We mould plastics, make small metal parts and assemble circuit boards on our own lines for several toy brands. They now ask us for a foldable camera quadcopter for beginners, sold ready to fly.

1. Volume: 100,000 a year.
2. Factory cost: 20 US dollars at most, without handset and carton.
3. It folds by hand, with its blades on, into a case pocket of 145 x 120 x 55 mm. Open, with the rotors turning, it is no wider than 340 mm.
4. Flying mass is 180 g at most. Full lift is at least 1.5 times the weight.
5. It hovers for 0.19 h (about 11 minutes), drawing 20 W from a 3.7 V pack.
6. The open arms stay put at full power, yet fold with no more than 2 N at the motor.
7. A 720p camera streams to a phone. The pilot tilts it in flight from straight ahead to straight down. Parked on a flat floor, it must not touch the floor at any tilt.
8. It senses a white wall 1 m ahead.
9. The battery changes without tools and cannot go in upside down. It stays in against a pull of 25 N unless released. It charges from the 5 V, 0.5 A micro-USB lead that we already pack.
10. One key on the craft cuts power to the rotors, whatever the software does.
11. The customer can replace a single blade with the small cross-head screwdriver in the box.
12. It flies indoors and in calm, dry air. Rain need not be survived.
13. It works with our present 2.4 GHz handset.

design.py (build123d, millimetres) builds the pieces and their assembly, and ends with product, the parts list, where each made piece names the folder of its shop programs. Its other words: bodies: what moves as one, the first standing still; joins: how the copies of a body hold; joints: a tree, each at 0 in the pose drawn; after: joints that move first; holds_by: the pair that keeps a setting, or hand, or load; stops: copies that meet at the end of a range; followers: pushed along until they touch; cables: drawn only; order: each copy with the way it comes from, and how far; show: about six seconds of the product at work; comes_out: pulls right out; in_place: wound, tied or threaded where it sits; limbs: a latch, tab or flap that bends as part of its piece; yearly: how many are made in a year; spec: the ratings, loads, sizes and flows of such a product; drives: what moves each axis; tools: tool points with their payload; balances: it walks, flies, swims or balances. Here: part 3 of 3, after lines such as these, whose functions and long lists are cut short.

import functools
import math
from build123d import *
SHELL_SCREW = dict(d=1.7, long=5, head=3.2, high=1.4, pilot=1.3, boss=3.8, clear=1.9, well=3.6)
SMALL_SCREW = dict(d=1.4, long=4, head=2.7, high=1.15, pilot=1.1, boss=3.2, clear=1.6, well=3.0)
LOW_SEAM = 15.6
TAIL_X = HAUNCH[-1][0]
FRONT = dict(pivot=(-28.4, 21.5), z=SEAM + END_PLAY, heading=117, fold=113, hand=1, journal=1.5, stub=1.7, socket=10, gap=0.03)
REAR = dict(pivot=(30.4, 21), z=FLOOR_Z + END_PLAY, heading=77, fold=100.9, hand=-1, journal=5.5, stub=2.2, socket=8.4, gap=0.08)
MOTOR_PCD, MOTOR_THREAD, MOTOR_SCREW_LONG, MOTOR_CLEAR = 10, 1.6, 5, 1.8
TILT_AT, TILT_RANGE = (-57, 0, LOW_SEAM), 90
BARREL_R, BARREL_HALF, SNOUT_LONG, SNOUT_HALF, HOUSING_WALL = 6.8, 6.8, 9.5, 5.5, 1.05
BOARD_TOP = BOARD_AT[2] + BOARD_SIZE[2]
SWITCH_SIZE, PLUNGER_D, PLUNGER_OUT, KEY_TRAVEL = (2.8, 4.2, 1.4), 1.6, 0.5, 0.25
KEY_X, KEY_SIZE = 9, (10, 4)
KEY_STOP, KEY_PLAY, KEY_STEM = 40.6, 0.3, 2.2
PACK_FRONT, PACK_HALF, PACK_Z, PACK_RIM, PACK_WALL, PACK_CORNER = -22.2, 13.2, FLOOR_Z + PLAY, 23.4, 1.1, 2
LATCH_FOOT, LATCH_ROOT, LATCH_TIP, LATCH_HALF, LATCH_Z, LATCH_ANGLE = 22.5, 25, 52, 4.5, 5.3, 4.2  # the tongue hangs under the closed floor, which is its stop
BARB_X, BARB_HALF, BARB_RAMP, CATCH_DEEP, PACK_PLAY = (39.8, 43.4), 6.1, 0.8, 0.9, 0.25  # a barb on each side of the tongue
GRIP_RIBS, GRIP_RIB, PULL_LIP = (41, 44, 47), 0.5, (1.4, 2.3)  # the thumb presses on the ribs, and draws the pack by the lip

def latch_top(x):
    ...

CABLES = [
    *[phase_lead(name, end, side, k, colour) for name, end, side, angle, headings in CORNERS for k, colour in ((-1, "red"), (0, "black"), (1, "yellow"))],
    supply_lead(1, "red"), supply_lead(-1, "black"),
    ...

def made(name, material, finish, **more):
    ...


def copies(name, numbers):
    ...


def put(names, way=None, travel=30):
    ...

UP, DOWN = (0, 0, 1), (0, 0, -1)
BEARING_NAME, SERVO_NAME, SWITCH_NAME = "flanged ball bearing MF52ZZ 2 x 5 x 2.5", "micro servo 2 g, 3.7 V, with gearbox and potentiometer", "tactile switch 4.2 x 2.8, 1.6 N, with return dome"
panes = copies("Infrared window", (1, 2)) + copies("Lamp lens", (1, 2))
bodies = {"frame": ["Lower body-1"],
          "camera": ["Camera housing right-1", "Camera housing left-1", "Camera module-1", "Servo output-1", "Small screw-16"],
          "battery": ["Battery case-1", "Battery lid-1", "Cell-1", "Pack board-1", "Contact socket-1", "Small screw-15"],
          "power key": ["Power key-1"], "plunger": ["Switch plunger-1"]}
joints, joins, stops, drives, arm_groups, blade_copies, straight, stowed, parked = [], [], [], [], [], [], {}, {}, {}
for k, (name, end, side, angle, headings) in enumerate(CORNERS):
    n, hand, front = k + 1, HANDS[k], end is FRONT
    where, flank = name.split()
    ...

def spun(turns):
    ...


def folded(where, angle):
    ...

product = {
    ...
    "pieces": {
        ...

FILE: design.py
        **made("Flight board", "FR4", "blue"), **made("Nose board", "FR4", "blue"), **made("Pack board", "FR4", "green"), **made("Barometer foam", "foam", "dark grey foam"),
        "Stator": {"bought": "stator 14 x 3 with nine copper coils, three-phase winding for 4000 rpm a volt, 3.7 V 12 W", "material": "copper", "finish": "#3f2418 paint", "grams": 2.7},
        "Magnet ring": {"bought": "neodymium magnet ring 15.9 x 14.4 x 3.6, 12 poles", "material": "neodymium", "finish": "dark grey paint", "grams": 1.0},
        "Bearing outer ring": {"bought": BEARING_NAME, "material": "bearing steel 100Cr6", "finish": "steel", "grams": 0.18},
        "Bearing inner ring": {"bought": BEARING_NAME, "material": "bearing steel 100Cr6", "finish": "steel", "grams": 0.07},
        "Shim": {"bought": "shim washer 2 x 3.2 x 0.2", "material": "stainless steel 304", "finish": "steel", "grams": 0.01},
        "E-clip": {"bought": "DIN6799 1.5"},
        "Motor screw": {"bought": f"ISO7045 M{MOTOR_THREAD}x{MOTOR_SCREW_LONG}"},  # goes in with thread lock
        "Shell screw": {"bought": f"TAPPING {SHELL_SCREW['d']}x{SHELL_SCREW['long']}"},
        "Small screw": {"bought": f"TAPPING {SMALL_SCREW['d']}x{SMALL_SCREW['long']}"},
        "Camera module": {"bought": "camera module 720p 8 x 8 with lens", "material": "PC", "finish": "black plastic", "grams": 0.5},
        "Downward camera": {"bought": "optical flow camera module 6 x 6", "material": "PC", "finish": "black plastic", "grams": 0.3},
        "Video module": {"bought": "Wi-Fi video module 720p, 3.7 V 0.9 W", "material": "FR4", "finish": "green plastic", "grams": 1.6},
        "Servo case": {"bought": SERVO_NAME, "material": "ABS", "finish": "dark grey plastic", "grams": 1.9},
        "Servo output": {"bought": SERVO_NAME, "material": "acetal (POM)", "finish": "white plastic", "grams": 0.1},
        "Power switch": {"bought": SWITCH_NAME, "material": "PBT-GF30", "finish": "steel", "grams": 0.04},
        "Switch plunger": {"bought": SWITCH_NAME, "material": "PBT-GF30", "finish": "black plastic", "grams": 0.01},
        "Lead socket": {"bought": "JST SH socket BM04B, 4 poles", "material": "PA6", "finish": "white plastic", "grams": 0.1},
        "Lead plug": {"bought": "JST SH plug SHR-04V, keyed", "material": "PA6", "finish": "white plastic", "grams": 0.05},
        "Contact holder": {"bought": "battery connector, two blades, 15 A", "material": "PA6", "finish": "black plastic", "grams": 0.7},
        "Contact socket": {"bought": "battery connector socket, two poles, 15 A", "material": "PA6", "finish": "black plastic", "grams": 0.6},
        "Cell": {"bought": "lithium polymer pouch cell 3.7 V 1300 mAh 15C with protection circuit and thermistor", "material": "aluminium", "finish": "aluminium", "grams": 29},
        "Strain relief": {"bought": "hot-melt glue, one bead", "material": "TPE", "finish": "white plastic", "grams": 0.04},  # EVA
    },
    "bodies": bodies,
    "joins": joins + [
        *[[pane, "Top shell-1", "glue"] for pane in (*panes, "Status lens-1", "Barometer foam-1")],
        ["Camera housing left-1", "Camera housing right-1", "glue"], ["Camera module-1", "Camera housing right-1", "glue"],
        ["Servo output-1", "Camera housing right-1", "press"], ["Servo case-1", "Belly cover-1", "glue"],
        ["Contact holder-1", "Lower body-1", "glue"], ["Nose board-1", "Lower body-1", "glue"],
        *[[part, "Flight board-1", "solder"] for part in ("Power switch-1", "Lead socket-1", "Lead socket-2")],
        *[[f"Lead plug-{n + 1}", socket, "press"] for n, socket in enumerate(("Lead socket-1", "Lead socket-2", "Video module-1", "Video module-1"))],  # plugged in, and held by their friction lock
        ["Downward camera-1", "Belly cover-1", "glue"],
        ["Battery lid-1", "Battery case-1", "weld"],  # by ultrasound; the ridge that melts is left off
        ["Cell-1", "Battery case-1", "glue"],  # by double-sided tape
        ["Cell-1", "Pack board-1", "solder"], ["Contact socket-1", "Pack board-1", "solder"]],
    "joints": joints + [
        {"name": "camera tilt", "type": "hinge", "on": "frame", "moves": "camera", "at": TILT_AT, "axis": [0, -1, 0], "range": [0, TILT_RANGE]},
        {"name": "battery slide", "type": "slide", "on": "frame", "moves": "battery", "at": [TAIL_X, 0, LOW_SEAM], "axis": [1, 0, 0], "range": [0, TAIL_X - PACK_FRONT + 2],
         "comes_out": True, "after": {"battery latch": LATCH_ANGLE}, "holds_by": ["Battery case-1", "Belly cover-1"]},
        {"name": "power key", "type": "slide", "on": "frame", "moves": "power key", "at": [KEY_X, 0, KEY_STOP], "axis": DOWN, "range": [-KEY_PLAY, KEY_TRAVEL], "holds_by": ["Power key-1", "Switch plunger-1"]},
        {"name": "plunger", "type": "slide", "on": "frame", "moves": "plunger", "at": [KEY_X, 0, BOARD_TOP], "axis": DOWN, "range": [0, KEY_TRAVEL], "holds_by": ["Power switch-1", "Switch plunger-1"]}],
    "stops": stops + [{"joint": "battery slide", "at": 0, "between": ["Battery case-1", "Lower body-1"]},
                      {"joint": "power key", "at": -KEY_PLAY, "between": ["Power key-1", "Top shell-1"]},
                      {"joint": "plunger", "at": KEY_TRAVEL, "between": ["Switch plunger-1", "Power switch-1"]}],
    "limbs": [{"name": "battery latch", "of": "Battery case-1", "box": [[LATCH_ROOT + 0.05, -BARB_HALF - 0.3, LATCH_Z - PULL_LIP[1] - 0.3], [LATCH_TIP + 0.3, BARB_HALF + 0.3, latch_top(LATCH_ROOT) + 0.2]],
               "at": [LATCH_ROOT, 0, (LATCH_Z + latch_top(LATCH_ROOT)) / 2], "axis": [0, -1, 0], "range": [0, LATCH_ANGLE]}],
    "followers": [{"joint": "plunger", "between": ["Switch plunger-1", "Power key-1"], "toward": -1}],
    "drives": drives + [{"joint": "camera tilt", "by": ["Servo case-1", "Servo output-1"], "rated": 0.005, "peak": 0.015, "speed": 300}],
    "tools": [{"on": "Camera module-1", "at": [TILT_AT[0] - SNOUT_LONG, 0, LOW_SEAM], "payload_kg": 0}],
    "balances": True,
    "cables": CABLES,

    "order": [
        *arm_groups,
        {"group": "flight board", "steps": [put("Flight board-1"), put(["Power switch-1", "Switch plunger-1"], UP, 6), put(copies("Lead socket", (1, 2)), UP, 6)]},
        {"group": "top shell", "steps": [put("Top shell-1"), put(panes, DOWN, 8), put("Status lens-1", DOWN, 18), put("Barometer foam-1", DOWN, 12), put("Power key-1", DOWN, 18)]},
        {"group": "camera", "steps": [put("Camera housing right-1"), put(["Servo case-1", "Servo output-1"], (0, 1, 0), 8), put("Small screw-16", (0, -1, 0), 14),
                                      put("Camera module-1", (0, -1, 0), 12), put("Camera housing left-1", (0, -1, 0), 12)]},
        # The belly is filled upright, and the lower body, in which all is bonded or screwed, is lowered onto it. Each leaf then grips its arm's eye
        {"group": "belly", "steps": [put("Belly cover-1"), put("Downward camera-1", UP, 14), put("Video module-1", UP, 10), put(copies("Small screw", (13, 14)), UP, 10),
                                     put("@camera", UP, 16), put(copies("Lead plug", (3, 4)), UP, 6),
                                     put("@rear right arm", UP, 12), put("@rear left arm", UP, 12), put(copies("Detent spring", (3, 4)), UP, 14)]},
        {"group": "deck", "steps": [put("Lower body-1"), put("Contact holder-1", DOWN, 16), put("@flight board", UP, 12), put(copies("Small screw", range(9, 13)), UP, 10),
                                    put("Nose board-1", UP, 10)]},
        {"group": "hull", "steps": [put("@belly"), put("@deck", UP, 20), put(copies("Shell screw", range(7, 11)), DOWN, 16),
                                    put("@front right arm", UP, 10), put("@front left arm", UP, 10), put(copies("Detent spring", (1, 2)), UP, 14),
                                    # The motors' and the supply's leads are soldered to the flight board before the beads go on
                                    {"put": copies("Strain relief", range(1, 5)), "in_place": "poured"}, put(copies("Lead plug", (1, 2)), UP, 6)]},
        {"group": "pack board", "steps": [put("Pack board-1"), put("Contact socket-1", UP, 6), put("Cell-1", UP, 12)]},
        {"group": "battery", "steps": [put("Battery case-1"), put("@pack board", UP, 20), put("Small screw-15", UP, 12), put("Battery lid-1", UP, 8)]},
        # The top shell lies crown down in a nest, with the key in it, and the hull is set into it
        put("@top shell"), put("@hull", DOWN, 20), put(copies("Shell screw", range(1, 7)), DOWN, 38),
        put(blade_copies, UP, 8), put(copies("Blade screw", range(1, 9)), UP, 8), put("@battery", (1, 0, 0), 75)],
    "show": [
        {"move": {"power key": KEY_TRAVEL}, "seconds": 0.2},
        {"move": {"power key": 0, **straight}, "light": True, "seconds": 0.5},
        {"move": {**spun(4), "camera tilt": TILT_RANGE}, "seconds": 1.3, "steady": True},
        {"move": {**spun(8), "camera tilt": 0}, "seconds": 1.3, "steady": True},
        {"move": stowed, "seconds": 0.5},
        {"move": folded("rear", REAR["fold"]), "seconds": 0.7},
        {"move": folded("front", FRONT["fold"]), "seconds": 0.7},
        {"move": folded("front", 0), "seconds": 0.5},
        {"move": folded("rear", 0), "seconds": 0.5}],
    "spec": {"grams": 159, "volts": 3.7, "watts": 20, "run_hours": 0.19},
}
